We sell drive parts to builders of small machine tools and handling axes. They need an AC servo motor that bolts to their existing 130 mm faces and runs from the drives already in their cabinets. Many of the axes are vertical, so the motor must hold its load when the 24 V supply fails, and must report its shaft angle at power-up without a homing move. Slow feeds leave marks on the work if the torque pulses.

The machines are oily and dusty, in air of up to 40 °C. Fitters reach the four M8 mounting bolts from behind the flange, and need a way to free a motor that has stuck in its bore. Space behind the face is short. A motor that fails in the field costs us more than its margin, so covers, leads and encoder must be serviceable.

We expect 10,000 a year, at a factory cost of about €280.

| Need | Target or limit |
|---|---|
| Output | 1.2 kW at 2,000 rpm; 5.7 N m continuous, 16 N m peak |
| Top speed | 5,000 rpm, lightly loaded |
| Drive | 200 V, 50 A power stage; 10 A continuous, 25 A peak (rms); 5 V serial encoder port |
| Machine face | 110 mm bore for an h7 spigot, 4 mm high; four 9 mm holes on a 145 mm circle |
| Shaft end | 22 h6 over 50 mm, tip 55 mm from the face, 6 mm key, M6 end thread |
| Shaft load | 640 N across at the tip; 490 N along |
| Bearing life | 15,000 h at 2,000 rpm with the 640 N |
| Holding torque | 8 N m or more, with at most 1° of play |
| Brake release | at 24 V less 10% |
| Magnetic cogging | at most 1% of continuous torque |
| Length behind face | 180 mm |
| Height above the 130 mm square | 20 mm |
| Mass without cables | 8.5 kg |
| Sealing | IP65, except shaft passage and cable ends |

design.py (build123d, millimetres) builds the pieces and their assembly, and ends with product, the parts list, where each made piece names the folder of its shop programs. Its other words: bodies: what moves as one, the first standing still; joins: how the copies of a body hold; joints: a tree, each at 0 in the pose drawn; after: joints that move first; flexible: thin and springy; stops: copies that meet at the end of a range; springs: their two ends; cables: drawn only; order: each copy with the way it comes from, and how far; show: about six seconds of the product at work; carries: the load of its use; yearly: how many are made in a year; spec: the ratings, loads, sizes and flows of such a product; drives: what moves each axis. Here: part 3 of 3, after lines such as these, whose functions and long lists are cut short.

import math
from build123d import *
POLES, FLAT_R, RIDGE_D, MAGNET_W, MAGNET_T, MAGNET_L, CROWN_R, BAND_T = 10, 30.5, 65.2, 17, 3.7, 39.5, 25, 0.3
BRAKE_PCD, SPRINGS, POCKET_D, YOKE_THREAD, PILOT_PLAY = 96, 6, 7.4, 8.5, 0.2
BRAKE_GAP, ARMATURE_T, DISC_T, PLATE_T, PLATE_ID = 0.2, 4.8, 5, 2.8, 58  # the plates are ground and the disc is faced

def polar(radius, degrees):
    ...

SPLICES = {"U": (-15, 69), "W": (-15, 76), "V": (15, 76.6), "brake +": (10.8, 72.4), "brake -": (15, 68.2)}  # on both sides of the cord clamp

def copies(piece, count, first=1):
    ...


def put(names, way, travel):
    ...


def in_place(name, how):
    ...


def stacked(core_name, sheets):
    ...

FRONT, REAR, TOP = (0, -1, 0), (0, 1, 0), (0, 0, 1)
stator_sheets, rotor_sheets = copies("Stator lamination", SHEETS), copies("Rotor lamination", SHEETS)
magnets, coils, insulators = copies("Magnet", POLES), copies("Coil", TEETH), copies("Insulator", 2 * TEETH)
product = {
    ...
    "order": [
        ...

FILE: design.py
        stacked("rotor core", rotor_sheets),
        put("@rotor core", REAR, 120),
        put("Balance ring-2", REAR, 90),
        # a fixture holds each magnet against its ridge while the glue cures; they are magnetised once banded
        *[put(magnet, (-polar(1, k * 360 / POLES)[0], 0, polar(1, k * 360 / POLES)[1]), 15) for k, magnet in enumerate(magnets)],
        in_place("Magnet band-1", "wound"),
        put("Hub key-1", TOP, 15),
        put("Brake hub-1", REAR, 70),
        {"group": "flange", "steps": [
            {"put": ["Flange-1"]},
            put(["Front bearing inner-1", "Front bearing outer-1"], REAR, 25),
            put("Bearing keeper-1", REAR, 15),
            put(copies("Keeper screw", 3), REAR, 15),
            put("Flange O-ring-1", REAR, 20)]},
        put("@flange", FRONT, 90),
        put("Bearing circlip-1", FRONT, 70),
        put("Oil seal-1", FRONT, 70),
        put("Shaft key-1", TOP, 15),
        put("@wound stator", REAR, 150),  # lowered over the rotor on guides, against the magnets' pull
        put(copies("Flange screw", 4), FRONT, 25),
        put("Terminal gasket-1", TOP, 15),
        put("Cord clamp-1", TOP, 15),
        # built on the bench round a centring plug, where a feeler gauge reaches its gap and its torque and release are tried
        {"group": "brake", "steps": [
            {"put": ["Brake yoke-1"]},
            {"group": "winding", "steps": [{"put": ["Brake bobbin-1"]}, in_place("Brake coil-1", "wound")]},
            put("@winding", FRONT, 25),
            in_place("Brake potting-1", "poured"),
            put("Lead sleeving-1", FRONT, 30),
            put(copies("Brake spring", SPRINGS), FRONT, 30),
            put("Armature-1", FRONT, 25),
            put(copies("Brake sleeve", 3), FRONT, 20),
            put("Brake disc-1", FRONT, 15),
            put("Brake plate-1", FRONT, 15),
            put(copies("Brake screw", 3), FRONT, 25)]},
        put("@brake", REAR, 65),  # it hangs on its hub while its leads are drawn up through the collar, in the open
        put(["Rear bearing inner-1", "Rear bearing outer-1"], REAR, 25),
        {"group": "housing", "steps": [{"put": ["Brake housing-1"]}, put("Housing O-ring-1", FRONT, 20), put("Bearing O-ring-1", REAR, 20)]},
        put("@housing", REAR, 65),
        put(copies("Housing bolt", 4), REAR, 65),
        put(copies("Yoke screw", 3), REAR, 30),
        put("Wave washer-1", REAR, 15),
        put("Encoder body-1", REAR, 20),
        put(copies("Encoder screw", 2), REAR, 20),
        {"group": "code wheel", "steps": [{"put": ["Encoder hub-1"]}, put("Code disc-1", REAR, 10)]},
        put("@code wheel", REAR, 25),
        put("Hub washer-1", REAR, 10),
        put("Hub screw-1", REAR, 15),
        {"group": "board", "steps": [{"put": ["Encoder board-1"]}, put("Optical sensor-1", FRONT, 10), put("Encoder header-1", REAR, 10)]},
        put("@board", REAR, 15),
        put(copies("Board screw", 3), REAR, 15),
        put("Cover gasket-1", REAR, 25),
        # the socket comes with its harness, whose plug goes down the tower first
        {"group": "cover", "steps": [{"put": ["Rear cover-1"]}, put("Encoder socket-1", TOP, 15), put(copies("Socket screw", 4), TOP, 15)]},
        put("Harness plug-1", (-1, 0, 0), 10),
        put("@cover", REAR, 25),
        put(copies("Cover screw", 4), REAR, 25),
        put("Cable bush-1", TOP, 20),  # with the power lead in it
        put("Earth washer-1", TOP, 15),
        put("Earth lug-1", TOP, 15),
        put("Earth washer-2", TOP, 15),
        put("Earth screw-1", TOP, 15),
        put(copies("Lead splice", len(SPLICES)), TOP, 20),  # crimped above the frame, then laid down
        put("Terminal cover-1", TOP, 25),
        put(copies("Terminal washer", 4), TOP, 15),
        put(copies("Terminal screw", 4), TOP, 25),
        put("Encoder plug-1", TOP, 15),
        put(["Amplifier plug-1", "Brake plug-1"], (-1, 0, 0), 40),
    ],
    "show": [
        {"move": {"brake": BRAKE_GAP}, "seconds": 0.4},
        {"move": {"shaft": 90}, "seconds": 0.7},
        {"move": {"shaft": -90}, "seconds": 0.9},
        {"move": {"shaft": 1080}, "seconds": 2.4, "steady": True},
        {"move": {"shaft": 720}, "seconds": 1.2},
        {"move": {"brake": 0}, "seconds": 0.4},
    ],
    "carries": [{"on": ["Shaft-1"], "newtons": 640}],
    "spec": {
        "grams": 7900,
        "volts": 200, "watts": 1200, "ip": 65,  # from the amplifier, not the mains; the sealing leaves out the shaft passage and the cables' free ends
        "mates": [["Flange-1", "PCD 145"], ["Shaft-1", "M6"]],
        "loads": [{"joint": "shaft", "newton_metres": 16}, {"on": "Shaft-1", "newtons": 490, "way": list(REAR)}],
    },
}
